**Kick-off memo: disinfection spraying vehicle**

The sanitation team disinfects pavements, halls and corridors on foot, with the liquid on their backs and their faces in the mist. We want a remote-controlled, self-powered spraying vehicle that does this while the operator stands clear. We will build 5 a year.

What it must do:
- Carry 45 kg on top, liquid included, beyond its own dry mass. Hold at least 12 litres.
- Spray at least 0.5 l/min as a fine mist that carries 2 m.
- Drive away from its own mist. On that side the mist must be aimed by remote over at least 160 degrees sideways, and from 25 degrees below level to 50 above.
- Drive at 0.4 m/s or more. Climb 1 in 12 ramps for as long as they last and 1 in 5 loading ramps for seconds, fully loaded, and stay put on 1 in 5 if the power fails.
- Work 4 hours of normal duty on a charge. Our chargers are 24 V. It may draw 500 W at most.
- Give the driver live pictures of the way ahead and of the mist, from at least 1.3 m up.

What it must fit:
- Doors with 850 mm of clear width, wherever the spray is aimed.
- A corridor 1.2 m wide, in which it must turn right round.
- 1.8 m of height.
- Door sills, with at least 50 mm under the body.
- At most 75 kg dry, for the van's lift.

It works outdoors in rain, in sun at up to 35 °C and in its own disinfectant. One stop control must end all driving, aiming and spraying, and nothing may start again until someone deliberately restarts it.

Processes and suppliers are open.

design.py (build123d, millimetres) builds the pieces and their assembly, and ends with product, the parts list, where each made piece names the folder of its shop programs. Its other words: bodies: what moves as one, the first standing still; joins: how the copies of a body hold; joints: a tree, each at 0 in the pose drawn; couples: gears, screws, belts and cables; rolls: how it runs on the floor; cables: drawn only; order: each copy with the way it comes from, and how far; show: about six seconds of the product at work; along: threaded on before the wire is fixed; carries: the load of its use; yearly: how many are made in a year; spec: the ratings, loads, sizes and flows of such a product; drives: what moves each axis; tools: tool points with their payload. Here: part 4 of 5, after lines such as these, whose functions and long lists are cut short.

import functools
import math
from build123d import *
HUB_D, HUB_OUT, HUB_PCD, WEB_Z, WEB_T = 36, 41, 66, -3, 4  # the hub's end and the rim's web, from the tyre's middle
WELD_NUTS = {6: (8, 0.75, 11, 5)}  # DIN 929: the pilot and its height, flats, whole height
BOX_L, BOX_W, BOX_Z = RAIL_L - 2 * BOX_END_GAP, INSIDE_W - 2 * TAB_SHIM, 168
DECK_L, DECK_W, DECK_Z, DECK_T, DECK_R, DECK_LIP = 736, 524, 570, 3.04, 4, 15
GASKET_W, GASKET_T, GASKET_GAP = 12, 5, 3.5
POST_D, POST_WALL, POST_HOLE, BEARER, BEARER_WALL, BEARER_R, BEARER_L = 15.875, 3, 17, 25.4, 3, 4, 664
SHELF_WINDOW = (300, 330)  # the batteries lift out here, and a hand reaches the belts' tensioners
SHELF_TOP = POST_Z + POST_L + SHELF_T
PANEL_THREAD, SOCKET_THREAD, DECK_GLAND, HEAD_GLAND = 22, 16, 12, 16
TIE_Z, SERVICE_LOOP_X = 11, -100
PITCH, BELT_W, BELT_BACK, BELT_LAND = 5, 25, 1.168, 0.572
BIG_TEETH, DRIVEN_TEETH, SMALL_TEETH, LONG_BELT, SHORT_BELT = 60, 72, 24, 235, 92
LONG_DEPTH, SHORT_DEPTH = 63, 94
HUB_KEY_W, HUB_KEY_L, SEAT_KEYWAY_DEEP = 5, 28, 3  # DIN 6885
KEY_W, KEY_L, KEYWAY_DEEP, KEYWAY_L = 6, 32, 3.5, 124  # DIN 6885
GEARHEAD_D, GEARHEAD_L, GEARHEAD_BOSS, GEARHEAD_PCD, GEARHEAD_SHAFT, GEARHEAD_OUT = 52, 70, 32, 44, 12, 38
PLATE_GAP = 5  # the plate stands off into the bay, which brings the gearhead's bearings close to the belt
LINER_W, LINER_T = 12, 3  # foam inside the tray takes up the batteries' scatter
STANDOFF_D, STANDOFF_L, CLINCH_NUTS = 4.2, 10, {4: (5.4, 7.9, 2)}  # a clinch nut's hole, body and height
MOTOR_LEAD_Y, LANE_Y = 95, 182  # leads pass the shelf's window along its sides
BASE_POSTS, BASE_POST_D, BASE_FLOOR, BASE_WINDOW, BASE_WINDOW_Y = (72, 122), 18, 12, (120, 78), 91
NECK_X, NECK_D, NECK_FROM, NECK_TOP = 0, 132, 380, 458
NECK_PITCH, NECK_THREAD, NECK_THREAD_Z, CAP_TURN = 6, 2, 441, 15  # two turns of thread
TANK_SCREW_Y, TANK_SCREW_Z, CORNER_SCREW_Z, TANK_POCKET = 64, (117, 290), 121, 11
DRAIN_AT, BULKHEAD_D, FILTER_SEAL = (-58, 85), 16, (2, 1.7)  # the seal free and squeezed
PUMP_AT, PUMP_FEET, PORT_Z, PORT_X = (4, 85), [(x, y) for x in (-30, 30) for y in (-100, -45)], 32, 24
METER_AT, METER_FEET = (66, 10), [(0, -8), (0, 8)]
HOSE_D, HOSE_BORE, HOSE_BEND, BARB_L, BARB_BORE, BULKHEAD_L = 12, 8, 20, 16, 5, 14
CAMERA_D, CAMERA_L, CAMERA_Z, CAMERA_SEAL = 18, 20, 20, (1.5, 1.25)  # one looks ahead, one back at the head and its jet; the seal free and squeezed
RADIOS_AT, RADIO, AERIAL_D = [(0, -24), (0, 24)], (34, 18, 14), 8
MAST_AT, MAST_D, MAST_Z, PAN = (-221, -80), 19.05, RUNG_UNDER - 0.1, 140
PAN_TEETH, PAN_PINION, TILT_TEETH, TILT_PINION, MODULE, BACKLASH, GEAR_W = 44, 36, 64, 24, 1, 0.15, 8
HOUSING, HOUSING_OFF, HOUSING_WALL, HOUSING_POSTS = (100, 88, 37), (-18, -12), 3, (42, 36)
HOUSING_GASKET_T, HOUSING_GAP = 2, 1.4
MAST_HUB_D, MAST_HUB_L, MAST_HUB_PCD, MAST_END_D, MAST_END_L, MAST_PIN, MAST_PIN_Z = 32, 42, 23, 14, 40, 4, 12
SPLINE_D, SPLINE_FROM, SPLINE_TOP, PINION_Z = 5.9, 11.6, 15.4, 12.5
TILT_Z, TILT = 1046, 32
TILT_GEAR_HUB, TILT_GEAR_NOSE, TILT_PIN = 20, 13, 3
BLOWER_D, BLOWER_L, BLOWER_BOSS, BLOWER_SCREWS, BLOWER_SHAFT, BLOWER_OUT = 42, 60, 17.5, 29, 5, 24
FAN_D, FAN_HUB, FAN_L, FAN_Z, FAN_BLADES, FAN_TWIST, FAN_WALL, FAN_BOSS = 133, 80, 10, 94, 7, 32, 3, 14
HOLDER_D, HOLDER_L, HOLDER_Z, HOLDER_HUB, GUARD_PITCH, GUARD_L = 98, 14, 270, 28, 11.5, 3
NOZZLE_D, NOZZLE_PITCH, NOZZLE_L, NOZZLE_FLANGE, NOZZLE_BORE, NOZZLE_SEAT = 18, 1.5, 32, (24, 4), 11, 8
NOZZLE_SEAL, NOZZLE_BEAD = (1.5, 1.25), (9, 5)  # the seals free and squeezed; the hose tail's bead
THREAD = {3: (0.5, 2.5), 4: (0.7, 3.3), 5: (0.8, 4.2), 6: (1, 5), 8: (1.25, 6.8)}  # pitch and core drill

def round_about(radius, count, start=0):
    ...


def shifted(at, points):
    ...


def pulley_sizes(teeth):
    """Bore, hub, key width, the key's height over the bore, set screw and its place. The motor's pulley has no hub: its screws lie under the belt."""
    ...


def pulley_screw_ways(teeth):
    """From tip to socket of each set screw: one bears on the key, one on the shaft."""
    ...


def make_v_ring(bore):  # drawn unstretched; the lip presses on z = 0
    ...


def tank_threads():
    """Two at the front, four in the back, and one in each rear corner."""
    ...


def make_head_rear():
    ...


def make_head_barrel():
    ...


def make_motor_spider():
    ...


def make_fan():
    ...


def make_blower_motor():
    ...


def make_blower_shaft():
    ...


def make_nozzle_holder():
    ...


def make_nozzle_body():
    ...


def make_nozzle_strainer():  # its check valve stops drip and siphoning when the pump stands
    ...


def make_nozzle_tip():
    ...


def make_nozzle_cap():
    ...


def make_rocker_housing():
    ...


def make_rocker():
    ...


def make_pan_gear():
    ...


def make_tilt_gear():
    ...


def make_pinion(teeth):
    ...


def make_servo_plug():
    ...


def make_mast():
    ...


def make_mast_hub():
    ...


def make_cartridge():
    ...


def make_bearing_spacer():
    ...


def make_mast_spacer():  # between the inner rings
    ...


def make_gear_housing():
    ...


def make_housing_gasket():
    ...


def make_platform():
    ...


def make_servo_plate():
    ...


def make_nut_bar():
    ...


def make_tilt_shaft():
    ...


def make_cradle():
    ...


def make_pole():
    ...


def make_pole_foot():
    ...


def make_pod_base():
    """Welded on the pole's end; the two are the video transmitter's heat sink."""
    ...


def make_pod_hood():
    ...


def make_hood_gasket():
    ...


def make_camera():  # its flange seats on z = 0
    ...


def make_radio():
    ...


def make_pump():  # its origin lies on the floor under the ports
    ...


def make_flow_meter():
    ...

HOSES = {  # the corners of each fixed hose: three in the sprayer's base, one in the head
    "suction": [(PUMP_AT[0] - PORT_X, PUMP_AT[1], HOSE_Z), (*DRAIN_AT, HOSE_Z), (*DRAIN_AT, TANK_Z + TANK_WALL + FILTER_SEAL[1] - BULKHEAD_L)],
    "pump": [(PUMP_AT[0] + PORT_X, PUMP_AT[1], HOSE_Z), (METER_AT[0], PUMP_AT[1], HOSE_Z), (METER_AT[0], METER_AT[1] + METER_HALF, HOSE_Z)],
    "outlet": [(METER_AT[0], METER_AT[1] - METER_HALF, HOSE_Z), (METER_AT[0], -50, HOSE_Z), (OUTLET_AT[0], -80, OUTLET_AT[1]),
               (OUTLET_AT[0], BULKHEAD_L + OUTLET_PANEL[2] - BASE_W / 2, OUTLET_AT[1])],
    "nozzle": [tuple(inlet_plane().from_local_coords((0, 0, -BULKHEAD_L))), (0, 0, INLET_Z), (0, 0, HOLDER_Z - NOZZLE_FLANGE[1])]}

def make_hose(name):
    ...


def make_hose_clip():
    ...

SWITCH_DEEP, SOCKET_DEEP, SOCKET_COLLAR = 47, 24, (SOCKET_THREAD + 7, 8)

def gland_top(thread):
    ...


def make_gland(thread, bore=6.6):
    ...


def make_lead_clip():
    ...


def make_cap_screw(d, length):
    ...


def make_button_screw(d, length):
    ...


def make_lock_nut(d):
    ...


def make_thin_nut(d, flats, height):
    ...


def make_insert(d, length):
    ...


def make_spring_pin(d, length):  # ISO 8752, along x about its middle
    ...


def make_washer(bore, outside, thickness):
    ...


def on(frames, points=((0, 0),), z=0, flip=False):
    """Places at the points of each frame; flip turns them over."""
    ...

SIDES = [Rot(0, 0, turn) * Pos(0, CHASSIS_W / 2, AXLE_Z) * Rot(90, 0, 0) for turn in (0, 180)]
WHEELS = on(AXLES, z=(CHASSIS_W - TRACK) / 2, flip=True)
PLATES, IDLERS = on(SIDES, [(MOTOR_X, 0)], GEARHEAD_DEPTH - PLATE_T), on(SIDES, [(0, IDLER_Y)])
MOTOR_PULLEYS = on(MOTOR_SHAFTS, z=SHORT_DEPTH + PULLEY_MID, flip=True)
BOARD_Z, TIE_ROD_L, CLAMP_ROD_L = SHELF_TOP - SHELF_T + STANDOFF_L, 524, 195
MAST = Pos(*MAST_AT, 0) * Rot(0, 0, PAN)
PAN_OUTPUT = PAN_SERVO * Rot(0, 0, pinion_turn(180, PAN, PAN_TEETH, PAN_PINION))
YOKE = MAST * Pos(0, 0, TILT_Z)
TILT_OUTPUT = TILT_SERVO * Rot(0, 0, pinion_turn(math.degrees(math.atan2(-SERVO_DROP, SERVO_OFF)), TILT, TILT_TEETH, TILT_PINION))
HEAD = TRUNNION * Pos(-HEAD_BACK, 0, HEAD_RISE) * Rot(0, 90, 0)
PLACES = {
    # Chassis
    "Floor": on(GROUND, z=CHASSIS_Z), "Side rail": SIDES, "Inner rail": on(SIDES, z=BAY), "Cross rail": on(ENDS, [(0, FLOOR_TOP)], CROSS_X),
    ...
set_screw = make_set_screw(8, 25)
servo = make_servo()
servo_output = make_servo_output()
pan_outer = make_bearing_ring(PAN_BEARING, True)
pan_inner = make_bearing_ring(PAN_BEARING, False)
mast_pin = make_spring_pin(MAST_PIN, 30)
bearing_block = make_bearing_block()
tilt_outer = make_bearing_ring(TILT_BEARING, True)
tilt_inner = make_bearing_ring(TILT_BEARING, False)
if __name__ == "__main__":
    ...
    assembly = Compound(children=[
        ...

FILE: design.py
        *[at * make_pump() for at in PLACES["Pump"]],  # Pump
        *[at * make_cap_screw(4, 12) for at in PLACES["Pump screw, thread lock"]],  # Pump screw, thread lock
        *[at * make_flow_meter() for at in PLACES["Flow meter"]],  # Flow meter
        *[at * make_button_screw(4, 10) for at in PLACES["Meter screw"]],  # Meter screw
        *[at * make_hose("suction") for at in PLACES["Suction hose"]],  # Suction hose
        *[at * make_hose("pump") for at in PLACES["Pump hose"]],  # Pump hose
        *[at * make_hose("outlet") for at in PLACES["Outlet hose"]],  # Outlet hose
        *[at * make_hose("nozzle") for at in PLACES["Nozzle hose"]],  # Nozzle hose
        *[at * make_hose_clip() for at in PLACES["Hose clip"]],  # Hose clip
        *[at * make_pole_foot() for at in PLACES["Pole foot"]],  # Pole foot
        *[at * make_cap_screw(6, 20) for at in PLACES["Foot screw, thread lock"]],  # Foot screw, thread lock
        *[at * make_gland(DECK_GLAND) for at in PLACES["Pole gland"]],  # Pole gland
        *[at * make_pole() for at in PLACES["Pole"]],  # Pole
        *[at * set_screw for at in PLACES["Pole set screw, thread lock"]],  # Pole set screw, thread lock
        *[at * make_pod_base() for at in PLACES["Pod base"]],  # Pod base
        *[at * make_pod_hood() for at in PLACES["Pod hood"]],  # Pod hood
        *[at * make_hood_gasket() for at in PLACES["Hood gasket"]],  # Hood gasket
        *[at * make_insert(3, 6) for at in PLACES["Hood insert"]],  # Hood insert
        *[at * make_button_screw(3, 10) for at in PLACES["Hood screw"]],  # Hood screw
        *[at * make_camera() for at in PLACES["Camera"]],  # Camera
        *[at * make_washer(CAMERA_D, CAMERA_D + 6, CAMERA_SEAL[0]) for at in PLACES["Camera seal"]],  # Camera seal
        *[at * make_thin_nut(CAMERA_D, 22, 3) for at in PLACES["Camera nut"]],  # Camera nut
        *[at * make_gland(HEAD_GLAND, AERIAL_D) for at in PLACES["Aerial gland"]],  # Aerial gland
        *[at * make_thin_nut(HEAD_GLAND, 19, 3) for at in PLACES["Aerial gland nut"]],  # Aerial gland nut
        *[at * make_radio() for at in PLACES["Radio receiver"]],  # Radio receiver
        *[at * make_radio() for at in PLACES["Video transmitter"]],  # Video transmitter
        *[at * servo for at in PLACES["Servo"]],  # Servo
        *[at * servo_output for at in PLACES["Servo output"]],  # Servo output
        *[at * make_pinion(PAN_PINION) for at in PLACES["Pan pinion"]],  # Pan pinion
        *[at * make_pinion(TILT_PINION) for at in PLACES["Tilt pinion"]],  # Tilt pinion
        *[at * make_cap_screw(3, 6) for at in PLACES["Pinion screw, thread lock"]],  # Pinion screw, thread lock
        *[at * make_button_screw(4, 10) for at in PLACES["Pan servo screw, thread lock"]],  # Pan servo screw, thread lock
        *[at * make_nut_bar() for at in PLACES["Nut bar"]],  # Nut bar
        *[at * make_button_screw(4, 8) for at in PLACES["Servo screw, thread lock"]],  # Servo screw, thread lock
        *[at * make_cartridge() for at in PLACES["Bearing cartridge"]],  # Bearing cartridge
        *[at * make_button_screw(4, 20) for at in PLACES["Cartridge screw, thread lock"]],  # Cartridge screw, thread lock
        *[at * pan_outer for at in PLACES["Pan bearing outer ring"]],  # Pan bearing outer ring
        *[at * pan_inner for at in PLACES["Pan bearing inner ring"]],  # Pan bearing inner ring
        *[at * make_bearing_spacer() for at in PLACES["Bearing spacer"]],  # Bearing spacer
        *[at * make_mast_spacer() for at in PLACES["Mast spacer"]],  # Mast spacer
        *[at * make_mast() for at in PLACES["Mast"]],  # Mast
        *[at * make_washer(6.4, 20, 1.5) for at in PLACES["Mast washer"]],  # Mast washer
        *[at * make_cap_screw(6, 12) for at in PLACES["Mast screw, thread lock"]],  # Mast screw, thread lock
        *[at * make_pan_gear() for at in PLACES["Pan gear"]],  # Pan gear
        *[at * mast_pin for at in PLACES["Mast pin"]],  # Mast pin
        *[at * make_gear_housing() for at in PLACES["Gear housing"]],  # Gear housing
        *[at * make_housing_gasket() for at in PLACES["Housing gasket"]],  # Housing gasket
        *[at * make_insert(4, 8) for at in PLACES["Housing insert"]],  # Housing insert
        *[at * make_button_screw(4, 8) for at in PLACES["Grease screw"]],  # Grease screw
        *[at * make_button_screw(4, 10) for at in PLACES["Short housing screw"]],  # Short housing screw
        *[at * make_button_screw(4, 20) for at in PLACES["Long housing screw"]],  # Long housing screw
        *[at * make_v_ring(MAST_D - 0.9) for at in PLACES["Mast seal"]],  # Mast seal
        *[at * make_mast_hub() for at in PLACES["Mast hub"]],  # Mast hub
        *[at * make_platform() for at in PLACES["Platform"]],  # Platform
        *[at * make_button_screw(4, 10) for at in PLACES["Hub screw, thread lock"]],  # Hub screw, thread lock
        *[at * bearing_block for at in PLACES["Bearing block"]],  # Bearing block
        *[at * make_button_screw(4, 10) for at in PLACES["Block screw, thread lock"]],  # Block screw, thread lock
        *[at * tilt_outer for at in PLACES["Tilt bearing outer ring"]],  # Tilt bearing outer ring
        *[at * tilt_inner for at in PLACES["Tilt bearing inner ring"]],  # Tilt bearing inner ring
        *[at * make_servo_plate() for at in PLACES["Servo plate"]],  # Servo plate
        *[at * make_button_screw(4, 12) for at in PLACES["Servo plate screw, thread lock"]],  # Servo plate screw, thread lock
        *[at * make_servo_plug() for at in PLACES["Servo plug"]],  # Servo plug
        *[at * make_tilt_shaft() for at in PLACES["Tilt shaft"]],  # Tilt shaft
        *[at * make_washer(4.3, 12, 1) for at in PLACES["Shaft washer"]],  # Shaft washer
        *[at * make_button_screw(4, 10) for at in PLACES["Shaft screw, thread lock"]],  # Shaft screw, thread lock
        *[at * make_tilt_gear() for at in PLACES["Tilt gear"]],  # Tilt gear
        *[at * make_spring_pin(TILT_PIN, 20) for at in PLACES["Gear pin"]],  # Gear pin
        *[at * make_cradle() for at in PLACES["Cradle"]],  # Cradle
        *[at * make_spring_pin(TILT_PIN, 30) for at in PLACES["Cradle pin"]],  # Cradle pin
        *[at * make_insert(4, 8) for at in PLACES["Cradle insert"]],  # Cradle insert
        *[at * make_button_screw(4, 25) for at in PLACES["Cradle screw"]],  # Cradle screw
        *[at * make_head_rear() for at in PLACES["Head rear shell"]],  # Head rear shell
        *[at * make_head_barrel() for at in PLACES["Head barrel"]],  # Head barrel
        *[at * make_insert(3, 6) for at in PLACES["Lug insert"]],  # Lug insert
        *[at * make_cap_screw(3, 16) for at in PLACES["Lug screw"]],  # Lug screw
        *[at * make_motor_spider() for at in PLACES["Motor spider"]],  # Motor spider
        *[at * make_blower_motor() for at in PLACES["Blower motor"]],  # Blower motor
        *[at * make_blower_shaft() for at in PLACES["Blower shaft"]],  # Blower shaft
        *[at * make_button_screw(3, 8) for at in PLACES["Blower screw, thread lock"]],  # Blower screw, thread lock
        *[at * make_fan() for at in PLACES["Blower impeller"]],  # Blower impeller
        *[at * make_nozzle_holder() for at in PLACES["Nozzle holder"]],  # Nozzle holder
        *[at * make_nozzle_body() for at in PLACES["Nozzle body"]],  # Nozzle body
        *[at * make_thin_nut(NOZZLE_D, 24, 5) for at in PLACES["Nozzle nut"]],  # Nozzle nut
        *[at * make_nozzle_strainer() for at in PLACES["Nozzle strainer"]],  # Nozzle strainer
        *[at * make_washer(10.2, NOZZLE_D - 0.2, NOZZLE_SEAL[0]) for at in PLACES["Nozzle seal"]],  # Nozzle seal
        *[at * make_nozzle_tip() for at in PLACES["Nozzle tip"]],  # Nozzle tip
        *[at * make_nozzle_cap() for at in PLACES["Nozzle cap"]],  # Nozzle cap
        *[at * make_rocker_housing() for at in PLACES["Blower switch"]],  # Blower switch
        *[at * make_rocker() for at in PLACES["Blower switch rocker"]],  # Blower switch rocker
        *[at * make_lead_clip() for at in PLACES["Lead clip"]],  # Lead clip
        *[at * make_button_screw(3, 10) for at in PLACES["Lead clip screw"]],  # Lead clip screw
        *[at * make_lock_nut(3) for at in PLACES["Lead clip nut"]],  # Lead clip nut
        *[at * make_gland(HEAD_GLAND) for at in PLACES["Head gland"]],  # Head gland
        *[at * make_thin_nut(HEAD_GLAND, 19, 3) for at in PLACES["Head gland nut"]],  # Head gland nut
    ])


# The product

def each(name, *numbers):
    """The copies of a piece: all, or those of these numbers."""
    return [f"{name}-{k}" for k in numbers or range(1, len(PLACES[name]) + 1)]


def every(*names):
    return [copy for name in names for copy in each(name)]


def share(name, k, parts):
    """The k-th of so many equal shares of a piece's copies."""
    size = len(PLACES[name]) // parts
    return each(name)[k * size:(k + 1) * size]


def place_of(copy):
    name, number = copy.rsplit("-", 1)
    return PLACES[name][int(number) - 1]


def spot(frame, x=0, y=0, z=0):
    return (frame * Pos(x, y, z)).position


def heading(frame, x=0, y=0, z=1):
    return spot(frame, x, y, z) - frame.position


def listed(vector):
    return [round(value, 5) for value in Vector(vector)]


def made(folder, material, finish, **more):
    return {"folder": folder, "material": material, "finish": finish, **more}


def bought(name, material, finish, grams=None, threads=(), **more):
    return {"bought": name, "material": material, "finish": finish, **({"grams": grams} if grams else {}), **({"threads": list(threads)} if threads else {}), **more}


def thread(male, d, pitch, start, end, at=(0, 0)):
    return {"male": male, "d": d, "pitch": pitch, "from": [*at, start], "to": [*at, end]}


def pulley_threads(teeth, male):
    screw = pulley_sizes(teeth)[4]
    return [{"male": male, "d": screw, "pitch": THREAD[screw][0], "from": list(tip), "to": list(top)} for tip, top in pulley_screw_ways(teeth)]


def tapped(place, d, depth):
    """A thread under the place."""
    return {"male": False, "d": d, "pitch": THREAD[d][0], "from": listed(place.position), "to": listed(spot(place, z=-depth))}


def lock_ring(name, d, pitch, height, material="PA6", finish="black plastic"):
    return bought(f"{name} M{d}x{pitch}", material, finish, threads=[thread(False, d, pitch, 0, height)])


STEEL, STAINLESS, SHEET, BAR = "mild steel S235", "stainless steel 304", "aluminium 5052-H32", "aluminium 6061-T6"
BLUE, RED, BLACK, ANODISED = "#0a78d8 paint", "#e02a1e plastic", "black plastic", "black anodised"
BEARING_UNIT = "two-bolt flange bearing UCFL204, sealed, with grub screws"
WHEEL = f"pneumatic drive wheel 3.00-4, 260 x 85, on a split aluminium rim, centre {HUB_D}, 4 holes on {HUB_PCD}, 150 kg"
GEARMOTOR = ("brushed DC gear motor 200 W 24 V, 52 mm planetary head 40:1 (13 N m; radial load 800 N, 1300 N at peak), "
             "with spring-applied 24 V brake of 0.2 N m, 500-count encoder and suppression capacitors")
BIG_PULLEY, DRIVEN_PULLEY, SMALL_PULLEY = (f"timing pulley HTD 5M, {teeth} teeth, 25 mm belt, bore {pulley_sizes(teeth)[0]}, keyway" for teeth in (BIG_TEETH, DRIVEN_TEETH, SMALL_TEETH))
KNAPSACK = "battery knapsack sprayer, nominal 16 l, with base, filler cap, screen, lance clip and back pad"
IDLER, SERVO_UNIT = "belt idler roller 30 x 28 on two sealed ball bearings, bore 8", "splash-proof digital servo 12 V 2.5 A, metal gears, 270 deg, 3.2 N m, with potentiometer"
BLOWER, ROCKER = "brushless DC motor 42 x 60, 12 V 7 A, 9000 rpm, sealed, with built-in driver, soft start and 8 A limit", "sealed rocker switch 28.5 x 22, 16 A"
STOP_UNIT, ISOLATOR_UNIT = "emergency stop button 22 mm, 40 mm head, twist release, 1 NC, 10 A", "battery isolator switch 22 mm, changeover: run, off, charge, 24 V 100 A"
START_UNIT, SOCKET_UNIT = "momentary push button 22 mm, 1 NO, 10 A, IP67", "keyed circular socket M16, 4 poles, 7 A, IP67, with a screw cap that links poles 3 and 4"
PANEL_THREADS, BULKHEAD_THREADS = [thread(True, PANEL_THREAD, 1.5, -13, 0)], [thread(True, BULKHEAD_D, 1.5, -BULKHEAD_L, 0)]

PIECES = {
    "Floor": made("floor", STEEL, BLUE), "Side rail": made("side_rail", STEEL, BLUE), "Inner rail": made("inner_rail", STEEL, BLUE),
    "Post doubler": made("post_doubler", STEEL, BLUE), "Clamp doubler": made("clamp_doubler", STEEL, BLUE),
    "Cross rail": made("cross_rail", STEEL, BLUE), "Battery tray": made("battery_tray", STEEL, BLUE), "End band": made("end_band", STEEL, BLUE),
    "Axle": made("axle", "stainless steel 303", "stainless steel"), "Motor plate": made("motor_plate", SHEET, "aluminium"), "Idler spacer": made("idler_spacer", BAR, "aluminium"),
    "Wheel hub": made("wheel_hub", BAR, ANODISED), "Drive bar": made("drive_bar", STAINLESS, "stainless steel"),
    "Battery clamp": made("battery_clamp", SHEET, "aluminium"), "Post tube": made("post_tube", BAR, "aluminium"), "Shelf": made("shelf", SHEET, "aluminium"),
    "Control board": made("control_board", "FR4", "green"),
    "Left wall": made("left_wall", STAINLESS, "stainless steel"), "Right wall": made("right_wall", STAINLESS, "stainless steel"), "End wall": made("end_wall", STAINLESS, "stainless steel"),
    "Deck bearer": made("deck_bearer", BAR, "aluminium"), "Mast rung": made("mast_rung", SHEET, "aluminium"), "Pole rung": made("pole_rung", SHEET, "aluminium"),
    "Deck": made("deck", SHEET, "aluminium"), "Sprayer angle": made("sprayer_angle", SHEET, "aluminium"),
    "Pole foot": made("pole_foot", BAR, "aluminium"), "Pole": made("pole", BAR, "aluminium"),
    "Pod base": made("pod_base", SHEET, "aluminium"), "Pod hood": made("pod_hood", "ASA", "white plastic"),
    "Bearing cartridge": made("bearing_cartridge", BAR, "aluminium"), "Bearing spacer": made("bearing_spacer", BAR, "aluminium"),
    "Mast spacer": made("mast_spacer", BAR, "aluminium"), "Mast": made("mast", "aluminium 7075-T6", "aluminium"),
    "Pan gear": made("pan_gear", "aluminium 7075-T6", ANODISED), "Gear housing": made("gear_housing", "ASA", "#a9adb0 plastic"),
    "Mast hub": made("mast_hub", BAR, ANODISED), "Platform": made("platform", SHEET, "aluminium"),
    "Bearing block": made("bearing_block", BAR, ANODISED), "Servo plate": made("servo_plate", SHEET, ANODISED), "Nut bar": made("nut_bar", STAINLESS, "stainless steel"),
    "Tilt shaft": made("tilt_shaft", "stainless steel 303", "stainless steel"), "Tilt gear": made("tilt_gear", "aluminium 7075-T6", ANODISED),
    "Cradle": made("cradle", BAR, ANODISED), "Head rear shell": made("head_rear_shell", "ASA", RED), "Head barrel": made("head_barrel", "ASA", RED),
    "Motor spider": made("motor_spider", SHEET, "aluminium"), "Blower impeller": made("blower_impeller", "ASA", BLACK), "Nozzle holder": made("nozzle_holder", "ASA", BLACK),
    "Nozzle body": made("nozzle_body", "PP", BLACK, threads=[thread(True, NOZZLE_D, NOZZLE_PITCH, HOLDER_L - 2, NOZZLE_L)]),

    "Flange bearing": bought(BEARING_UNIT, "cast iron", "green paint", 388), "Flange bearing inner ring": bought(BEARING_UNIT, "bearing steel 100Cr6", "bright steel", 72),
    "Axle pulley": bought(BIG_PULLEY, "aluminium 6061", "aluminium", threads=pulley_threads(BIG_TEETH, False)),
    "Axle pulley set screws": bought(BIG_PULLEY, "steel 45H", "black steel", 3, pulley_threads(BIG_TEETH, True)),
    "Driven pulley": bought(DRIVEN_PULLEY, "aluminium 6061", "aluminium", threads=pulley_threads(DRIVEN_TEETH, False)),
    "Driven pulley set screws": bought(DRIVEN_PULLEY, "steel 45H", "black steel", 3, pulley_threads(DRIVEN_TEETH, True)),
    "Motor pulley": bought(SMALL_PULLEY, "aluminium 6061", "aluminium", threads=pulley_threads(SMALL_TEETH, False)),
    "Motor pulley set screws": bought(SMALL_PULLEY, "steel 45H", "black steel", 1, pulley_threads(SMALL_TEETH, True)),
    "Axle key": bought(f"parallel key DIN 6885 A {KEY_W} x {KEY_W} x {KEY_L}", "steel C45", "steel"),
    "Hub key": bought(f"parallel key DIN 6885 A {HUB_KEY_W} x {HUB_KEY_W} x {HUB_KEY_L}", "stainless steel 316", "stainless steel"),
    "Long belt": bought(f"timing belt HTD 5M, {LONG_BELT * PITCH} long, {BELT_W} wide", "rubber CR", "black rubber", 105),
    "Short belt": bought(f"timing belt HTD 5M, {SHORT_BELT * PITCH} long, {BELT_W} wide", "rubber CR", "black rubber", 41),
    "Drive motor": bought(GEARMOTOR, "steel", "black steel", 1350, [thread(False, 4, 0.7, 0, -10, at) for at in round_about(GEARHEAD_PCD / 2, 4, 45)]),
    "Drive motor shaft": bought(GEARMOTOR, "steel", "steel", 55), "Plate spacer": bought(f"aluminium spacer 6.4 x 15 x {PLATE_GAP}", "aluminium 6061", "aluminium"),
    "Idler roller": bought(IDLER, "aluminium 6061", "aluminium", 55), "Idler sleeve": bought(IDLER, "stainless steel 420", "stainless steel", 20),
    "Axle seal": bought("V-ring seal VA 20", "rubber NBR", "black rubber"), "Mast seal": bought("V-ring seal VA 20", "rubber EPDM", "black rubber"),
    "Rim": bought(WHEEL, "aluminium A380", "black paint", 400), "Tyre": bought(WHEEL, "rubber", "#2e2b29 rubber", 900), "Inner tube": bought(WHEEL, "butyl rubber", "black rubber", 180, flexible=True),
    "Wheel washer": bought("large washer ISO 7093 M8", STAINLESS, "stainless steel"), "Mast washer": bought("penny washer M6 x 20", STAINLESS, "stainless steel"),
    "Shaft washer": bought("large washer ISO 7093 M4", STAINLESS, "stainless steel"), "Pad washer": bought("large washer ISO 7093 M5", STAINLESS, "black steel"),
    "Battery": bought("sealed LiFePO4 battery 12.8 V 30 Ah, 181 x 77 x 167, for series use, with 40 A protection board (BMS) and thermistor", "ABS", BLACK, 3300),
    "Battery plug": bought("keyed battery plug and socket, 2 poles, 50 A", "PA6", "yellow plastic", 40),
    "Motor driver": bought("two-channel brushed motor driver 2 x 20 A, 30 V, encoder inputs, two brake outputs, USB", "aluminium", "aluminium", 100),
    "Shunt regulator": bought("shunt regulator 29 V with its 50 W braking resistor", "aluminium", "aluminium", 110),
    "Contactor": bought("DC contactor 24 V 80 A, with 1 NO auxiliary contact and coil diode", "PA6", BLACK, 220), "Main fuse": bought("bolt-down fuse 40 A in its covered holder", "PA6", BLACK, 45),
    "Distribution block": bought("covered distribution block 24 V 60 A with branch fuses 15 A, 3 A, 2 A and 5 A", "PA6", "grey plastic", 120),
    "Stop receiver": bought("radio stop receiver 24 V 0.05 A, with two 5 A relay contacts in series that open when the link is lost, and its hand-held stop transmitter", "PA6", BLACK, 90),
    "Stop aerial": bought("stub aerial for the radio stop receiver, on a sealed M12 x 1.5 stud, IP67, with its lead", "PA6", BLACK, 15, [thread(True, DECK_GLAND, 1.5, -8, 0)]),
    "Converter 12 V": bought("DC-DC converter 24 V to 12 V 20 A", "aluminium", "aluminium", 300), "Converter 5 V": bought("DC-DC converter 24 V to 5 V 5 A", "aluminium", "aluminium", 110),
    "Computer": bought("single-board computer 85 x 56, 5 V 3 A", "FR4", "green", 50),
    "Emergency stop": bought(STOP_UNIT, "PA6", "yellow plastic", 31, PANEL_THREADS), "Emergency stop button": bought(STOP_UNIT, "PA6", RED, 14),
    "Isolator": bought(ISOLATOR_UNIT, "PA6", BLACK, 70, PANEL_THREADS), "Isolator key": bought(ISOLATOR_UNIT, "PA6", RED, 10),
    "Switch nut": lock_ring("panel nut", PANEL_THREAD, 1.5, 4), "Socket nut": lock_ring("panel nut", SOCKET_THREAD, 1, 3, "brass", "nickel"),
    "Start switch": bought(START_UNIT, "PA6", BLACK, 25, PANEL_THREADS), "Start button": bought(START_UNIT, "PA6", "green plastic", 3),
    "Charging socket": bought(SOCKET_UNIT, "zinc", "nickel", 14, [thread(True, SOCKET_THREAD, 1, -13, 0), thread(True, SOCKET_COLLAR[0], 1, 0, SOCKET_COLLAR[1])]),
    "Socket cap": bought(SOCKET_UNIT, "PA6", BLACK, 6, [thread(False, SOCKET_COLLAR[0], 1, 1, SOCKET_COLLAR[1])]),
    "Tab nut": bought("hexagon weld nut DIN 929 M6", STAINLESS, "stainless steel", threads=[thread(False, 6, 1, -WELD_NUTS[6][1], WELD_NUTS[6][3] - WELD_NUTS[6][1])]),
    "Seam sealant": bought("polyurethane seam sealant", "rubber PU", "grey rubber"),
    "Bearer plug": bought(f"ribbed plug for square tube {BEARER}", "PP", BLACK),
    "Deck gasket": bought(f"self-adhesive EPDM foam strip {GASKET_W} x {GASKET_T}", "foam", "black foam"),
    "Tray liner": bought(f"self-adhesive EPDM foam strip {LINER_W} x {LINER_T}", "foam", "black foam"),
    **{name: bought("cable gland M12 x 1.5, cable 3 to 6.5 mm, IP68", "PA6", finish, 4, [thread(True, DECK_GLAND, 1.5, -8, 0)]) for name, finish in (("Deck gland", BLACK), ("Blower gland", "#2a62c8 plastic"))},
    **dict.fromkeys(("Head gland", "Aerial gland"), bought("cable gland M16 x 1.5, cable 4.5 to 10 mm, IP68", "PA6", BLACK, 7, [thread(True, HEAD_GLAND, 1.5, -8, 0)])),
    "Pole gland": bought("cable gland M12 x 1.5 with a seal for two leads, IP68", "PA6", BLACK, 4, [thread(True, DECK_GLAND, 1.5, -8, 0)]),
    "Deck gland nut": lock_ring("gland lock nut", DECK_GLAND, 1.5, 3, "brass", "nickel"),
    **dict.fromkeys(("Head gland nut", "Aerial gland nut"), lock_ring("gland lock nut", HEAD_GLAND, 1.5, 3, "brass", "nickel")),
    **dict.fromkeys(("Housing gasket", "Hood gasket"), bought(f"self-adhesive EPDM foam strip {HOUSING_WALL} x {HOUSING_GASKET_T}", "foam", "black foam")),
    "Lead clip": bought("nylon P-clip for 4 mm of cable", "PA6", BLACK),
    "Tie mount": bought("self-adhesive tie mount 28 x 28 with its cable tie", "PA6", "#e6dfc8 plastic"),
    "Tank": bought(KNAPSACK, "HDPE", "#dfe8f2 plastic", threads=[tapped(place, 5, TANK_POCKET) for place in tank_threads()]),
    "Sprayer base": bought(KNAPSACK, "PP", RED, threads=[tapped(Pos(*at, BASE_FLOOR), 4, 9) for at in shifted(PUMP_AT, PUMP_FEET)]),
    "Filler cap": bought(KNAPSACK, "PP", RED), "Cap seal": bought(KNAPSACK, "foam", "black foam"), "Filler screen": bought(KNAPSACK, "PP", "white plastic"),
    "Lance clip": bought(KNAPSACK, "PP", "#0a78d8 plastic"), "Back pad": bought(KNAPSACK, "PP", BLACK),
    "Pump plug": bought("keyed sealed in-line plug and socket, 2 poles, 10 A, IP67, in a self-adhesive clip", "PA6", BLACK, 14),
    "Lead plug": bought("keyed sealed in-line plug and socket, 3 poles, 10 A, IP67, in a self-adhesive clip", "PA6", BLACK, 14),
    "Suction filter": bought("tank suction filter M16 x 1.5, hose tail 8", "PP", BLACK, threads=BULKHEAD_THREADS),
    "Hose connector": bought("bulkhead hose connector M16 x 1.5, hose 8 x 12", "PP", BLACK, threads=BULKHEAD_THREADS),
    "Filter seal": bought("flat seal 16 x 26 x 2", "rubber EPDM", "black rubber"), "Bulkhead nut": lock_ring("bulkhead nut", BULKHEAD_D, 1.5, 5, "PP"),
    "Pump": bought("diaphragm pump 12 V 2.5 A, 3 l/min, 4 bar, with pressure switch", "PP", BLACK, 520),
    "Flow meter": bought("turbine flow meter 5 V, 0.1 to 3 l/min, pulse output", "PP", "white plastic", 35, [thread(False, 4, 0.7, 0, 9, at) for at in METER_FEET]),
    **{f"{name.capitalize()} hose": bought(f"wire-reinforced hose 8 x 12, bend radius {HOSE_BEND}, cut for the {name}", "rubber EPDM", "black rubber", tube=HOSE_D) for name in HOSES},
    "Hose clip": bought("ear hose clip 12", STAINLESS, "stainless steel"),
    "Camera": bought("bulkhead video camera M18 x 1, 170 deg, 12 V 0.1 A, IP68", "zinc", "black paint", 22, [thread(True, CAMERA_D, 1, -CAMERA_L, 0)]),
    "Camera seal": bought(f"flat seal {CAMERA_D} x {CAMERA_D + 6} x {CAMERA_SEAL[0]}", "rubber EPDM", "black rubber"), "Camera nut": lock_ring("panel nut", CAMERA_D, 1, 3, "brass", "nickel"),
    "Radio receiver": bought("radio control receiver 2.4 GHz with aerial, 5 V, fail-safe", "ABS", BLACK, 15),
    "Video transmitter": bought("video transmitter 5.8 GHz for two cameras, with aerial and heat-sink case, 12 V 0.3 A", "aluminium", ANODISED, 20),
    "Servo": bought(SERVO_UNIT, "PA6-GF30", BLACK, 64), "Servo output": bought(SERVO_UNIT, "steel", "steel", 2, [thread(False, 3, 0.5, SPLINE_TOP, SPLINE_TOP - 5)]),
    "Pan pinion": bought(f"servo gear module 1, {PAN_PINION} teeth, 25-tooth spline", "stainless steel 303", "stainless steel"),
    "Tilt pinion": bought(f"servo gear module 1, {TILT_PINION} teeth, 25-tooth spline", "stainless steel 303", "black steel"),
    **dict.fromkeys(("Tilt bearing outer ring", "Tilt bearing inner ring"), bought("stainless deep-groove bearing S609-2RS C3, 9 x 24 x 7", "stainless steel 420", "stainless steel")),
    "Servo plug": bought("keyed sealed plug, 3 poles, 5 A", "PA6", "#2a62c8 plastic", 5),
    "Mast pin": bought(f"slotted spring pin ISO 8752 {MAST_PIN} x 30", "stainless spring steel", "stainless steel"),
    "Gear pin": bought(f"slotted spring pin ISO 8752 {TILT_PIN} x 20", "stainless spring steel", "stainless steel"),
    "Cradle pin": bought(f"slotted spring pin ISO 8752 {TILT_PIN} x 30", "stainless spring steel", "stainless steel"),
    "Blower motor": bought(BLOWER, "steel", "black steel", 340, [thread(False, 3, 0.5, 0, -5, at) for at in round_about(BLOWER_SCREWS / 2, 2, 45)]),
    "Blower shaft": bought(BLOWER, "steel", "steel", 7), "Blower switch": bought(ROCKER, "PA6", BLACK, 9), "Blower switch rocker": bought(ROCKER, "PA6", RED, 2),
    "Nozzle nut": lock_ring("nozzle lock nut", NOZZLE_D, NOZZLE_PITCH, 5, "PP"), "Nozzle strainer": bought("nozzle strainer, 50 mesh, with 0.7 bar anti-drip check valve", "PP", "blue plastic"),
    "Nozzle seal": bought("flat seal 10.2 x 17.8 x 1.5", "rubber EPDM", "black rubber"), "Nozzle tip": bought("hollow-cone misting tip with ceramic orifice, 0.6 l/min at 3 bar", "PP", "yellow plastic"),
    "Nozzle cap": bought("nozzle cap M18 x 1.5", "PP", BLACK, threads=[thread(False, NOZZLE_D, NOZZLE_PITCH, -10, 0)]),
}
STANDARD = {
    "ISO4017 M10x30": ["Bearing bolt"], "ISO4017 M8x25": ["Wheel bolt, thread lock"], "ISO4017 M8x12": ["Band bolt, thread lock"], "ISO4017 M6x25": ["Plate bolt"],
    "ISO4017 M6x16": ["Rim bolt, thread lock"], "ISO4017 M6x12": ["Tab bolt, thread lock"],
    "ISO4762 M8x90": ["Idler screw"], "ISO4762 M6x20": ["Foot screw, thread lock"], "ISO4762 M6x12": ["Mast screw, thread lock"],
    "ISO4762 M4x12": ["Pump screw, thread lock"], "ISO4762 M4x10": ["Unit screw, thread lock"],
    "ISO4762 M3x16": ["Lug screw"], "ISO4762 M3x6": ["Pinion screw, thread lock"],
    "ISO7380 M5x30": ["Pad screw"], "ISO7380 M5x16": ["Base screw", "Tank screw"], "ISO7380 M4x25": ["Cradle screw"],
    "ISO7380 M4x20": ["Cartridge screw, thread lock", "Long housing screw"], "ISO7380 M4x12": ["Motor screw, thread lock", "Servo plate screw, thread lock"],
    "ISO7380 M4x10": ["Meter screw", "Short housing screw", "Pan servo screw, thread lock", "Hub screw, thread lock", "Block screw, thread lock", "Shaft screw, thread lock"],
    "ISO7380 M4x8": ["Servo screw, thread lock", "Grease screw"],
    "ISO7380 M3x10": ["Hood screw", "Lead clip screw"], "ISO7380 M3x8": ["Board screw", "Blower screw, thread lock"], "ISO7380 M2.5x6": ["Computer screw"], "ISO4026 M8x25": ["Pole set screw, thread lock"],
    "ISO7040 M10": ["Bearing nut"], "ISO7040 M8": ["Idler nut", "Tie rod nut"], "ISO7040 M6": ["Plate nut", "Clamp nut"], "ISO10511 M3": ["Lead clip nut"],
    "ISO4035 M8": ["Tie rod jam nut"], "ISO4035 M6": ["Clamp jam nut"], "DIN1587 M8": ["Band nut", "Deck nut"], "DIN315 M5": ["Wing nut"],
    "ISO7089 M8": ["Idler washer", "Deck washer"], "ISO7089 M6": ["Plate washer", "Tab washer", "Tab shim"],
    f"ROD M8x{TIE_ROD_L}": ["Tie rod"], f"ROD M6x{CLAMP_ROD_L}": ["Clamp rod"], f"STANDOFF M3x{STANDOFF_L}": ["Board standoff"], f"STANDOFF M2.5x{STANDOFF_L}": ["Computer standoff"],
    "CLINCH M4": ["Shelf nut"], "STUD M5x16": ["Sprayer stud"],
    "INSERT M4x8": ["Housing insert", "Cradle insert"], "INSERT M3x6": ["Hood insert", "Lug insert"],
    "BEARING 6003": ["Pan bearing outer ring", "Pan bearing inner ring"],
}
PIECES |= {name: {"bought": size, **({"finish": "stainless steel"} if size.startswith(("ISO", "DIN", "ROD", "STUD")) else {})} for size, names in STANDARD.items() for name in names}
PIECES["Grease screw"]["finish"] = "black steel"

AXLE_NAMES, SIDE_NAMES = ("left front wheel", "left rear wheel", "right rear wheel", "right front wheel"), ("left", "right")
WHEEL_PIECES = ("Axle", "Axle pulley", "Axle pulley set screws", "Axle seal", "Hub key", "Wheel hub", "Rim", "Tyre", "Inner tube", "Rim bolt, thread lock", "Drive bar", "Wheel washer", "Wheel bolt, thread lock")
DRIVEN_COPIES = [[f"Driven pulley-{k}", f"Driven pulley set screws-{k}", f"Axle key-{k + 4}"] for k in (1, 2)]
HEAD_PIECES = ("Tilt shaft", "Tilt bearing inner ring", "Shaft washer", "Shaft screw, thread lock", "Tilt gear", "Gear pin", "Cradle", "Cradle pin", "Cradle insert", "Cradle screw",
               "Head rear shell", "Head barrel", "Lug insert", "Lug screw", "Motor spider", "Blower motor", "Blower screw, thread lock", "Nozzle holder", "Nozzle body", "Nozzle nut", "Nozzle strainer",
               "Nozzle seal", "Nozzle tip", "Nozzle cap", "Nozzle hose", "Blower switch", "Blower switch rocker", "Lead clip", "Lead clip screw", "Lead clip nut", "Head gland", "Head gland nut")
BODIES = {
    "frame": every("Floor"),
    **{body: [copy for name in WHEEL_PIECES for copy in share(name, k, 4)] + each("Flange bearing inner ring", k + 1, k + 5) + each("Axle key", k + 1) + ([] if k % 2 else DRIVEN_COPIES[k // 2])
       for k, body in enumerate(AXLE_NAMES)},
    **{f"{side} motor": [f"{name}-{k}" for name in ("Drive motor shaft", "Motor pulley", "Motor pulley set screws")] for k, side in enumerate(SIDE_NAMES, 1)},
    **{f"{side} idler": each("Idler roller", k) for k, side in enumerate(SIDE_NAMES, 1)},
    "pan pinion": ["Servo output-1", "Pan pinion-1", "Pinion screw, thread lock-1"],
    "mast": every("Mast", "Pan bearing inner ring", "Mast spacer", "Mast washer", "Mast screw, thread lock", "Pan gear", "Mast pin", "Mast seal", "Mast hub", "Platform", "Hub screw, thread lock", "Bearing block",
                  "Block screw, thread lock", "Tilt bearing outer ring", "Servo plate", "Servo plate screw, thread lock", "Servo screw, thread lock", "Servo plug") + ["Servo-2"],
    "tilt pinion": ["Servo output-2", "Tilt pinion-1", "Pinion screw, thread lock-2"],
    "head": every(*HEAD_PIECES) + ["Hose connector-2", "Bulkhead nut-3"] + share("Hose clip", 3, 4),
    "blower": every("Blower shaft", "Blower impeller"),
    "filler cap": every("Filler cap", "Cap seal"),
}


def joined(how, firsts, *seconds):
    return [[first, second, how] for second in seconds for first in firsts]


HOSE_TAILS = {"Suction hose-1": ("Pump-1", "Suction filter-1"), "Pump hose-1": ("Pump-1", "Flow meter-1"),
              "Outlet hose-1": ("Flow meter-1", "Hose connector-1"), "Nozzle hose-1": ("Hose connector-2", "Nozzle body-1")}
JOINS = [
    # MIG stitch welds on the chassis, spot welds on the box, TIG welds on the deck's frame and under the pod
    *joined("weld", every("Side rail", "Inner rail", "Cross rail", "Battery tray", "Post doubler", "Clamp doubler"), "Floor-1"), *joined("weld", every("Side rail", "Inner rail"), *each("Cross rail")),
    *joined("weld", share("Post doubler", 1, 2), "Cross rail-1"), *joined("weld", share("Post doubler", 0, 2), "Cross rail-2"),
    *[[doubler, rail, "weld"] for doubler, rail in zip(each("Clamp doubler"), each("Inner rail"))],
    *joined("weld", every("Left wall", "Right wall"), *each("End wall")), *joined("weld", every("Mast rung", "Pole rung"), *each("Deck bearer")), ["Pod base-1", "Pole-1", "weld"],
    # The weld nuts are projection-welded on the side walls
    *joined("weld", share("Tab nut", 0, 2), "Left wall-1"), *joined("weld", share("Tab nut", 1, 2), "Right wall-1"),
    # Self-adhesive strips and pads; double-sided foam tape under the receiver and the servo's plug, thermally conductive tape under the transmitter
    *joined("glue", every("Left wall", "Right wall", "End wall"), "Deck gasket-1"), ["Housing gasket-1", "Gear housing-1", "glue"], ["Tray liner-1", "Battery tray-1", "glue"],
    *joined("glue", every("Tie mount", "Pump plug", "Lead plug"), "Deck-1"), ["Hood gasket-1", "Pod hood-1", "glue"],
    *joined("glue", every("Radio receiver", "Video transmitter"), "Pod base-1"), ["Servo plug-1", "Servo-2", "glue"],
    # The sealant closes the lap of box and chassis all round
    *joined("glue", every("Left wall", "Right wall", "End wall", "Side rail", "End band"), "Seam sealant-1"),
    # Solvent cement, and epoxy on the blower shaft's flat
    ["Nozzle holder-1", "Head barrel-1", "glue"], ["Blower impeller-1", "Blower shaft-1", "glue"],
    # The V-rings are stretched on, and the clinch parts cold-flow into their sheet
    *[[f"Axle seal-{k}", f"Axle-{k}", "press"] for k in range(1, 5)], ["Mast seal-1", "Mast-1", "press"],
    *joined("press", every("Board standoff", "Computer standoff", "Shelf nut"), "Shelf-1"), *joined("press", each("Sprayer stud"), "Deck-1"),
    # The knurled inserts are melted in
    *joined("press", each("Hood insert"), "Pod hood-1"), *joined("press", each("Housing insert"), "Gear housing-1"),
    *joined("press", each("Cradle insert"), "Head rear shell-1"), *joined("press", each("Lug insert"), "Head barrel-1"),
    # Each hose is pushed over its barbs, and its ear clips are pinched shut
    *[join for k, (hose, tails) in enumerate(HOSE_TAILS.items()) for join in joined("press", tails, hose) + joined("clamp", share("Hose clip", k, 4), hose)],
    # Spring pins and the ribbed plugs are sold oversize and are drawn as they sit
    *joined("press", each("Mast pin"), "Mast-1"), *joined("press", every("Gear pin", "Cradle pin"), "Tilt shaft-1"),
    *[[plug, bearer, "press"] for k, bearer in enumerate(each("Deck bearer")) for plug in share("Bearer plug", k, 2)],
    *[[f"Tilt bearing outer ring-{k}", f"Bearing block-{k}", "press"] for k in (1, 2)],
    ["Lance clip-1", "Tank-1", "press"], ["Filler screen-1", "Tank-1", "rests"], ["Blower switch-1", "Head rear shell-1", "snap"],
]


def hinge(name, parent, body, frame, axis=None, **more):
    return {"name": name, "type": "hinge", "on": parent, "moves": body, "at": listed(frame.position), "axis": listed(axis or heading(frame)), **more}


JOINTS = [
    *[hinge(name, "frame", name, wheel, (0, 1, 0)) for name, wheel in zip(AXLE_NAMES, WHEELS)],
    *[hinge(f"{side} motor", "frame", f"{side} motor", place, (0, 1, 0)) for side, place in zip(SIDE_NAMES, MOTOR_PULLEYS)],
    *[hinge(f"{side} idler", "frame", f"{side} idler", place, (0, 1, 0)) for side, place in zip(SIDE_NAMES, on(IDLERS, z=LONG_DEPTH))],
    # Pan and tilt use 220 and 240 of their servos' 270 degrees; the limits are the controller's. The head's toes and heel stop it 3 degrees past each tilt limit
    hinge("pan", "frame", "mast", MAST * Pos(0, 0, DECK_Z), range=[90 - PAN, 270 - PAN]), hinge("pan pinion", "frame", "pan pinion", PAN_OUTPUT),
    hinge("tilt", "mast", "head", YOKE, heading(YOKE, 0, -1, 0), range=[-30 - TILT, 60 - TILT]), hinge("tilt pinion", "mast", "tilt pinion", TILT_OUTPUT),
    hinge("blower", "head", "blower", HEAD * Pos(0, 0, FAN_Z)),
    hinge("filler cap", "frame", "filler cap", place_of("Filler cap-1"), type="screw", pitch=NECK_PITCH, range=[0, 960], comes_out=True),
]
COUPLES = [
    # No belt is crossed: each idler runs on its belt's back and so turns the other way
    *[couple for k, side in enumerate(SIDE_NAMES) for couple in (
        {"follows": f"{side} motor", "drive": AXLE_NAMES[2 * k], "between": [f"Motor pulley-{k + 1}", f"Driven pulley-{k + 1}"], "belt": f"Short belt-{k + 1}"},
        {"follows": AXLE_NAMES[2 * k + 1], "drive": AXLE_NAMES[2 * k], "between": each("Axle pulley", 2 * k + 2, 2 * k + 1), "belt": f"Long belt-{k + 1}"},
        {"follows": f"{side} idler", "drive": AXLE_NAMES[2 * k], "between": [f"Idler roller-{k + 1}", f"Axle pulley-{2 * k + 1}"], "belt": f"Long belt-{k + 1}", "crossed": True})],
    {"follows": "pan pinion", "drive": "pan", "ratio": -PAN_TEETH / PAN_PINION, "between": ["Pan pinion-1", "Pan gear-1"]},
    {"follows": "tilt pinion", "drive": "tilt", "ratio": -TILT_TEETH / TILT_PINION, "between": ["Tilt pinion-1", "Tilt gear-1"]},
]
DRIVES = [
    # Wheels: 0.11 N m lasting, 0.39 N m at the driver's 8 A limit and 4400 rpm, through 120:1 at 76%. Turning on the spot on dry paving takes 24 N m with a full
    #   tank and 33 N m with the whole payload, for seconds. Each brake holds 24 N m, the loaded robot on 1 in 3. Servos: a third of stall lasting, gears at 95%
    *[{"joint": AXLE_NAMES[2 * k - 2], "by": [f"Drive motor-{k}", f"Drive motor shaft-{k}"], "rated": 10, "peak": 36, "speed": 220, "brake": True} for k in (1, 2)],
    {"joint": "pan", "by": ["Servo-1", "Servo output-1"], "rated": 1.2, "peak": 3.7, "speed": 60},
    {"joint": "tilt", "by": ["Servo-2", "Servo output-2"], "rated": 2.7, "peak": 8, "speed": 60},
    # Blower: 0.075 m3/s against 430 Pa, 15 m/s between the vanes
    {"joint": "blower", "by": ["Blower motor-1", "Blower shaft-1"], "rated": 0.066, "peak": 0.075, "speed": 54000},
]

# Order of assembly

UP, DOWN = (0, 0, 1), (0, 0, -1)


def put(copies, way, travel):
    return {"put": list(copies), "from": listed(way), "travel": travel}


def fit(copies, travel, way=(0, 0, 1)):
    """Each copy comes along its own axis; those that come the same way share a step."""
    steps = {}
    for copy in copies:
        steps.setdefault(tuple(listed(heading(place_of(copy), *way))), []).append(copy)
    return [put(same, direction, travel) for direction, same in steps.items()]


def unit(copies, travel, way=(0, 0, 1)):
    """The parts of one bought unit."""
    return put(copies, heading(place_of(copies[0]), *way), travel)


def group(name, first, *steps):
    return {"group": name, "steps": [{"put": first}, *steps]}


def laid(copies, how):
    return {"put": copies, "in_place": how}


def drive_side(k):
    """Bearings, motor, pulleys, belts and axles of one side."""
    n, inboard = k + 1, heading(SIDES[k])
    bearings = [2 * k + row + j for row in (1, 5) for j in (0, 1)]
    pulleys = [[f"{name}-{p}" for name in ("Axle pulley", "Axle pulley set screws", "Axle key")] for p in (2 * k + 1, 2 * k + 2)] + [DRIVEN_COPIES[k]]
    steps = [step for b in bearings for step in (put([f"Flange bearing-{b}", f"Flange bearing inner ring-{b}"], inboard, 40), *fit(share("Bearing bolt", b - 1, 8), 35), *fit(share("Bearing nut", b - 1, 8), 20))]
    steps += [group(f"plate {n}", [f"Motor plate-{n}"], *fit(share("Plate bolt", k, 2), 30), *fit(share("Plate spacer", k, 2), 25)),
              {"put": [f"@plate {n}"], "path": [listed(-20 * inboard), [0, 0, 120]]}, *fit(share("Plate washer", k, 2), 15), *fit(share("Plate nut", k, 2), 15),
              put([f"Drive motor-{n}", f"Drive motor shaft-{n}"], inboard, 55), *[{"put": [screw], "path": [listed(-25 * inboard), [0, 0, 120]]} for screw in share("Motor screw, thread lock", k, 2)],
              put([f"Motor pulley-{n}", f"Motor pulley set screws-{n}"], -inboard, 35)]
    for pulley, screws, key in pulleys:
        steps += [group(pulley.lower(), [pulley, screws], *fit([key], 40, DOWN)), put([f"@{pulley.lower()}"], UP, 130)]
    # The endless belts are laid over the loose pulleys before the axles go through
    return steps + [laid([f"Short belt-{n}"], "wound"), laid([f"Long belt-{n}"], "wound"), put(share("Axle", k, 2), -inboard, 170),
                    group(f"idler {n}", [f"Idler sleeve-{n}", f"Idler roller-{n}"], *fit([f"Idler screw-{n}"], 95), put([f"Idler spacer-{n}"], inboard, 60)),
                    {"put": [f"@idler {n}"], "path": [[0, 0, 3], listed(-20 * inboard), [0, 0, 60]]}, *fit([f"Idler washer-{n}"], 15), *fit([f"Idler nut-{n}"], 15)]


def wheel_on(k):
    n, outboard = k + 1, heading(WHEELS[k])
    return [put([f"Axle seal-{n}"], outboard, 100), *fit([f"Hub key-{n}"], 10, (1, 0, 0)),
            group(f"wheel {n}", [f"Rim-{n}", f"Tyre-{n}", f"Inner tube-{n}"], put([f"Wheel hub-{n}"], -outboard, 90), *fit(share("Rim bolt, thread lock", k, 4), 50)),
            put([f"@wheel {n}"], outboard, 100), *fit([f"Drive bar-{n}"], 20), *fit([f"Wheel washer-{n}"], 10), *fit([f"Wheel bolt, thread lock-{n}"], 25)]


def hose_on(k):  # the hose is bent into place and pushed on at both ends
    return [*fit(share("Hose clip", k, 4), 15), laid([list(HOSE_TAILS)[k]], "threaded")]


def bearing_in(axis, k, travel):
    return unit([f"{axis} bearing outer ring-{k}", f"{axis} bearing inner ring-{k}"], travel)


AHEAD, ACROSS = heading(HEAD), heading(YOKE, 0, 1, 0)
ORDER = [
    {"put": ["Floor-1"]}, put(each("Side rail"), UP, 30), put(each("Cross rail"), UP, 120), put(each("Inner rail"), UP, 120), put(each("Battery tray"), UP, 160),
    put(every("Post doubler", "Clamp doubler"), UP, 160),
    *fit(each("End band"), 20), *fit(each("Band bolt, thread lock"), 14), *fit(each("Band nut"), 15), *drive_side(0), *drive_side(1),
    *[step for rod, jam in (("Clamp rod", "Clamp jam nut"), ("Tie rod", "Tie rod jam nut")) for a, b in zip(each(rod), each(jam))
      for step in (group(a.lower(), [a], put([b], DOWN, 25)), put([f"@{a.lower()}"], UP, 150))],
    *fit(share("Clamp nut", 0, 2), 20), *fit(each("Tie rod nut"), 15), put(share("Post tube", 0, 2), UP, 520), put(each("Tray liner"), UP, 200),
    group("shelf", ["Shelf-1"], put(every("Board standoff", "Computer standoff", "Shelf nut"), DOWN, 15),
          put(every("Motor driver", "Shunt regulator", "Contactor", "Main fuse", "Battery plug", "Distribution block", "Converter 12 V", "Converter 5 V", "Control board", "Computer", "Stop receiver"), UP, 30),
          *fit(every("Unit screw, thread lock", "Board screw", "Computer screw"), 12)),
    put(["@shelf"], UP, 300), put(share("Post tube", 1, 2), UP, 280),
    group("right wall", ["Right wall-1"], *fit(share("Tab nut", 1, 2), 10)),
    group("box", ["Left wall-1"], *fit(share("Tab nut", 0, 2), 10), *fit(["End wall-1"], 30, DOWN), put(["@right wall"], (0, -1, 0), 30), *fit(["End wall-2"], 30, DOWN),
          put(each("Deck gasket"), UP, 10), unit(["Emergency stop-1", "Emergency stop button-1"], 50), unit(["Emergency stop-2", "Emergency stop button-2"], 50), unit(["Isolator-1", "Isolator key-1"], 50), unit(["Start switch-1", "Start button-1"], 50),
          unit(["Charging socket-1", "Socket cap-1"], 30), *fit(every("Switch nut", "Socket nut"), 50)),
    put(["@box"], UP, 420), put(each("Tab shim"), UP, 30), *fit(each("Tab washer"), 12), *fit(each("Tab bolt, thread lock"), 15), laid(each("Seam sealant"), "poured"),
    *[step for k in range(4) for step in wheel_on(k)],
    # The batteries go in last, through the shelf's window, as they are changed
    put(["Battery-1"], UP, 520), put(["Battery-2"], UP, 520), put(each("Battery clamp"), UP, 350), *fit(share("Clamp nut", 1, 2), 20),
    # The bought sprayer is opened at its screws for the flow meter, and closed again
    group("tank", ["Tank-1"], *fit(each("Lance clip"), 15),
          group("filter", ["Suction filter-1"], put(["Filter seal-1"], DOWN, 35)), {"put": ["@filter"], "path": [[0, 0, 60], [NECK_X - DRAIN_AT[0], -DRAIN_AT[1], 0], [0, 0, 340]]},
          *fit(["Bulkhead nut-1"], 30), put(["Filler screen-1"], UP, 60), group("cap", ["Filler cap-1"], put(["Cap seal-1"], DOWN, 35)),
          put(["@cap"], UP, 30) | {"lead": NECK_PITCH, "at": listed(place_of("Filler cap-1").position)}),
    group("sprayer", ["Sprayer base-1"], *fit(["Hose connector-1"], 35), *fit(["Bulkhead nut-2"], 30), put(every("Pump", "Flow meter"), UP, 125),
          *fit(every("Pump screw, thread lock", "Meter screw"), 12), *hose_on(1), *hose_on(2), *hose_on(0), put(["@tank"], UP, 60),
          *fit(each("Sprayer angle"), 10), *fit(every("Base screw", "Tank screw"), 20), *fit(each("Back pad"), 30), *fit(each("Pad washer"), 10), *fit(each("Pad screw"), 32)),
    group("cartridge", ["Bearing cartridge-1"], bearing_in("Pan", 1, 55), put(["Bearing spacer-1"], UP, 45), put(["Mast spacer-1"], UP, 45), bearing_in("Pan", 2, 15)),
    group("gear housing", ["Gear housing-1"], *fit(each("Housing insert"), 12), *fit(each("Grease screw"), 12), put(each("Housing gasket"), DOWN, 10)),
    group("deck frame", ["Deck bearer-1"], put(every("Mast rung", "Pole rung"), (0, 1, 0), 20), put(["Deck bearer-2"], (0, 1, 0), 20), *fit(each("Bearer plug"), 15)),
    group("deck", ["Deck-1"], put(each("Sprayer stud"), DOWN, 20), *fit(every("Blower gland", "Deck gland", "Pole gland", "Stop aerial"), 12), *fit(each("Deck gland nut"), 10), put(every("Tie mount", "Pump plug", "Lead plug"), UP, 10),
          put(["@deck frame"], DOWN, 40), put(each("Pole foot"), UP, 25), *fit(each("Foot screw, thread lock"), 25),
          put(["@cartridge"], DOWN, 20), *fit(each("Cartridge screw, thread lock"), 25),
          put(["Mast-1"], UP, 70), *fit(each("Mast washer"), 10), *fit(each("Mast screw, thread lock"), 15), put(["Pan gear-1"], UP, 450), *fit(["Mast pin-1"], 35, (-1, 0, 0)),
          # The servo is slid into mesh, and its screws are tightened from below with both gears on
          put(["Servo-1", "Servo output-1"], DOWN, 30), put(each("Nut bar"), UP, 20), put(["Pan pinion-1"], UP, 20), *fit(["Pinion screw, thread lock-1"], 10), *fit(each("Pan servo screw, thread lock"), 15),
          put(["@gear housing"], UP, 450), *fit(every("Short housing screw", "Long housing screw"), 25),
          put(["Mast seal-1"], UP, 420), put(["Mast hub-1"], UP, 45), *fit(["Mast pin-2"], 35, (1, 0, 0))),
    put(["@deck"], UP, 80), *fit(each("Deck washer"), 15), *fit(each("Deck nut"), 15), put(["@sprayer"], UP, 30), *fit(each("Wing nut"), 15),
    put(["Platform-1"], UP, 30), *fit(each("Hub screw, thread lock"), 12),
    *[step for k in (1, 2) for step in (group(f"block {k}", [f"Bearing block-{k}"], bearing_in("Tilt", k, 10)), put([f"@block {k}"], UP, 10))],
    group("rear shell", ["Head rear shell-1"], *fit(each("Cradle insert"), 12), unit(["Blower switch-1", "Blower switch rocker-1"], 30), *fit(each("Head gland"), 12), *fit(each("Head gland nut"), 90),
          *fit(each("Lead clip screw"), 15), *fit(each("Lead clip"), 90), *fit(each("Lead clip nut"), 90)),
    group("blower", ["Blower motor-1", "Blower shaft-1"], put(["Motor spider-1"], AHEAD, 30), *fit(each("Blower screw, thread lock"), 10), put(["Blower impeller-1"], AHEAD, 25)),
    group("nozzle", ["Nozzle holder-1"], put(["Nozzle body-1"], -AHEAD, 40), *[step for name in ("nut-1", "seal-1", "strainer-1", "seal-2", "tip-1", "cap-1") for step in fit([f"Nozzle {name}"], 25)]),
    group("head", ["Head barrel-1"], *fit(each("Lug insert"), 10), *fit(["Hose connector-2"], 35), *fit(["Bulkhead nut-3"], 30), put(["@nozzle"], AHEAD, 70), *hose_on(3),
          put(["@blower"], -AHEAD, 35), put(["@rear shell"], -AHEAD, 75), *fit(each("Lug screw"), 20), *fit(each("Cradle"), 10, DOWN), *fit(each("Cradle screw"), 30)),
    # The shaft brings the loose blocks into line before they are screwed down; the left one comes last, pushed up to the shaft's washer
    put(["@head"], UP, 60), put(["Tilt shaft-1"], ACROSS, 180), *fit(share("Block screw, thread lock", 1, 2), 35), *fit(each("Cradle pin"), 35, (-1, 0, 0)),
    *fit(each("Servo plate"), 30), *fit(each("Servo plate screw, thread lock"), 15), unit(["Servo-2", "Servo output-2"], 35), *fit(each("Servo screw, thread lock"), 10), put(["Servo plug-1"], DOWN, 10),
    put(["Tilt gear-1"], -ACROSS, 30), *fit(each("Gear pin"), 25, (1, 0, 0)), *fit(each("Shaft washer"), 10), *fit(each("Shaft screw, thread lock"), 12), *fit(share("Block screw, thread lock", 0, 2), 35),
    *fit(["Tilt pinion-1"], 15), *fit(["Pinion screw, thread lock-2"], 10),
    group("pole", ["Pole-1"], put(["Pod base-1"], UP, 10)), put(["@pole"], UP, 45), *fit(each("Pole set screw, thread lock"), 32),
    group("hood", ["Pod hood-1"], *fit(each("Hood insert"), 10), put(each("Hood gasket"), DOWN, 10), *fit(each("Aerial gland"), 12), *fit(each("Aerial gland nut"), 50),
          *fit(each("Camera seal"), 5), *fit(each("Camera"), 25), *fit(each("Camera nut"), 18)),
    put(every("Radio receiver", "Video transmitter"), UP, 10), put(["@hood"], UP, 115), *fit(each("Hood screw"), 12),
]


# Wiring

def cable(d, colour, points):
    return {"d": d, "finish": f"{colour} rubber", "through": [[body, listed(at), listed(Vector(way).normalized())] for body, at, way in points]}


def run(d, *bends, body="frame"):
    """The points of straight runs through these corners, rounded to four diameters."""
    bends = [Vector(bend) for bend in bends]
    legs = [after - before for before, after in zip(bends, bends[1:])]
    points = [(body, bends[0], legs[0])]
    for bend, before, after in zip(bends[1:], legs, legs[1:]):
        back = 4 * d * math.tan(math.radians(before.get_angle(after)) / 2)
        points += [(body, bend - before.normalized() * back, before), (body, bend + after.normalized() * back, after)]
    return points + [(body, bends[-1], legs[-1])]


def hanging(before, points, after):
    """A free length of cable between two points that hold it; its upper part swings with the mast."""
    spots = [Vector(before[1]), *map(Vector, points), Vector(after[1])]
    return [before, *[("mast" if at.Z > TILT_Z - 150 else "frame", at, (ahead - at).normalized() + (at - behind).normalized()) for behind, at, ahead in zip(spots, spots[1:], spots[2:])], after]


def wire(d, colour, *bends, body="frame"):
    return cable(d, colour, run(d, *bends, body=body))


def at_height(point, z):
    return Vector(point.X, point.Y, z)


def arch(d, colour, start, end, rise, *past):
    """From terminal to terminal, so high above the shelf and past these points of it."""
    return wire(d, colour, start, at_height(start, SHELF_TOP + rise), *[(*at, SHELF_TOP + rise) for at in past], at_height(end, SHELF_TOP + rise), end)


def lane(side, way=1):
    """Along one side of the shelf's window, forward or back."""
    return [(way * x, side * LANE_Y) for x in (-SHELF_WINDOW[0] / 2, SHELF_WINDOW[0] / 2)]


def terminals(at, poles, z=SHELF_TOP):
    return {name: Vector(at[0] + x, at[1] + y, z + top) for name, (x, y, top) in poles.items()}


def wall_terminals(frame, thread, deep, *names):
    return {name: spot(frame[0], *at, -deep) for name, at in zip(names, round_about(thread / 4, len(names)))}


def to_wall(d, colour, start, end):
    return wire(d, colour, start, at_height(start, end.Z - 45), end - Vector(0, math.copysign(40, end.Y), 0), end)


def along_wall(start, end):
    behind = BOX_W / 2 - SWITCH_DEEP - 16
    return wire(2.5, "yellow", start, (start.X, behind, start.Z), (end.X, behind, end.Z), end)


def looped(d, plug, end):
    """From a plug of the board up to the deck, with the slack to lift the deck and reach the plug."""
    low, high = SHELF_TOP + 50 + 4 * d, SHELF_TOP + 108 + 7 * d
    return run(d, plug, at_height(plug, low), (SERVICE_LOOP_X, plug.Y, low), (SERVICE_LOOP_X, end.Y, high), at_height(end, high), end)


def through_gland(d, plug, at):
    return looped(d, plug, Vector(*at, DECK_Z + gland_top(DECK_GLAND)))
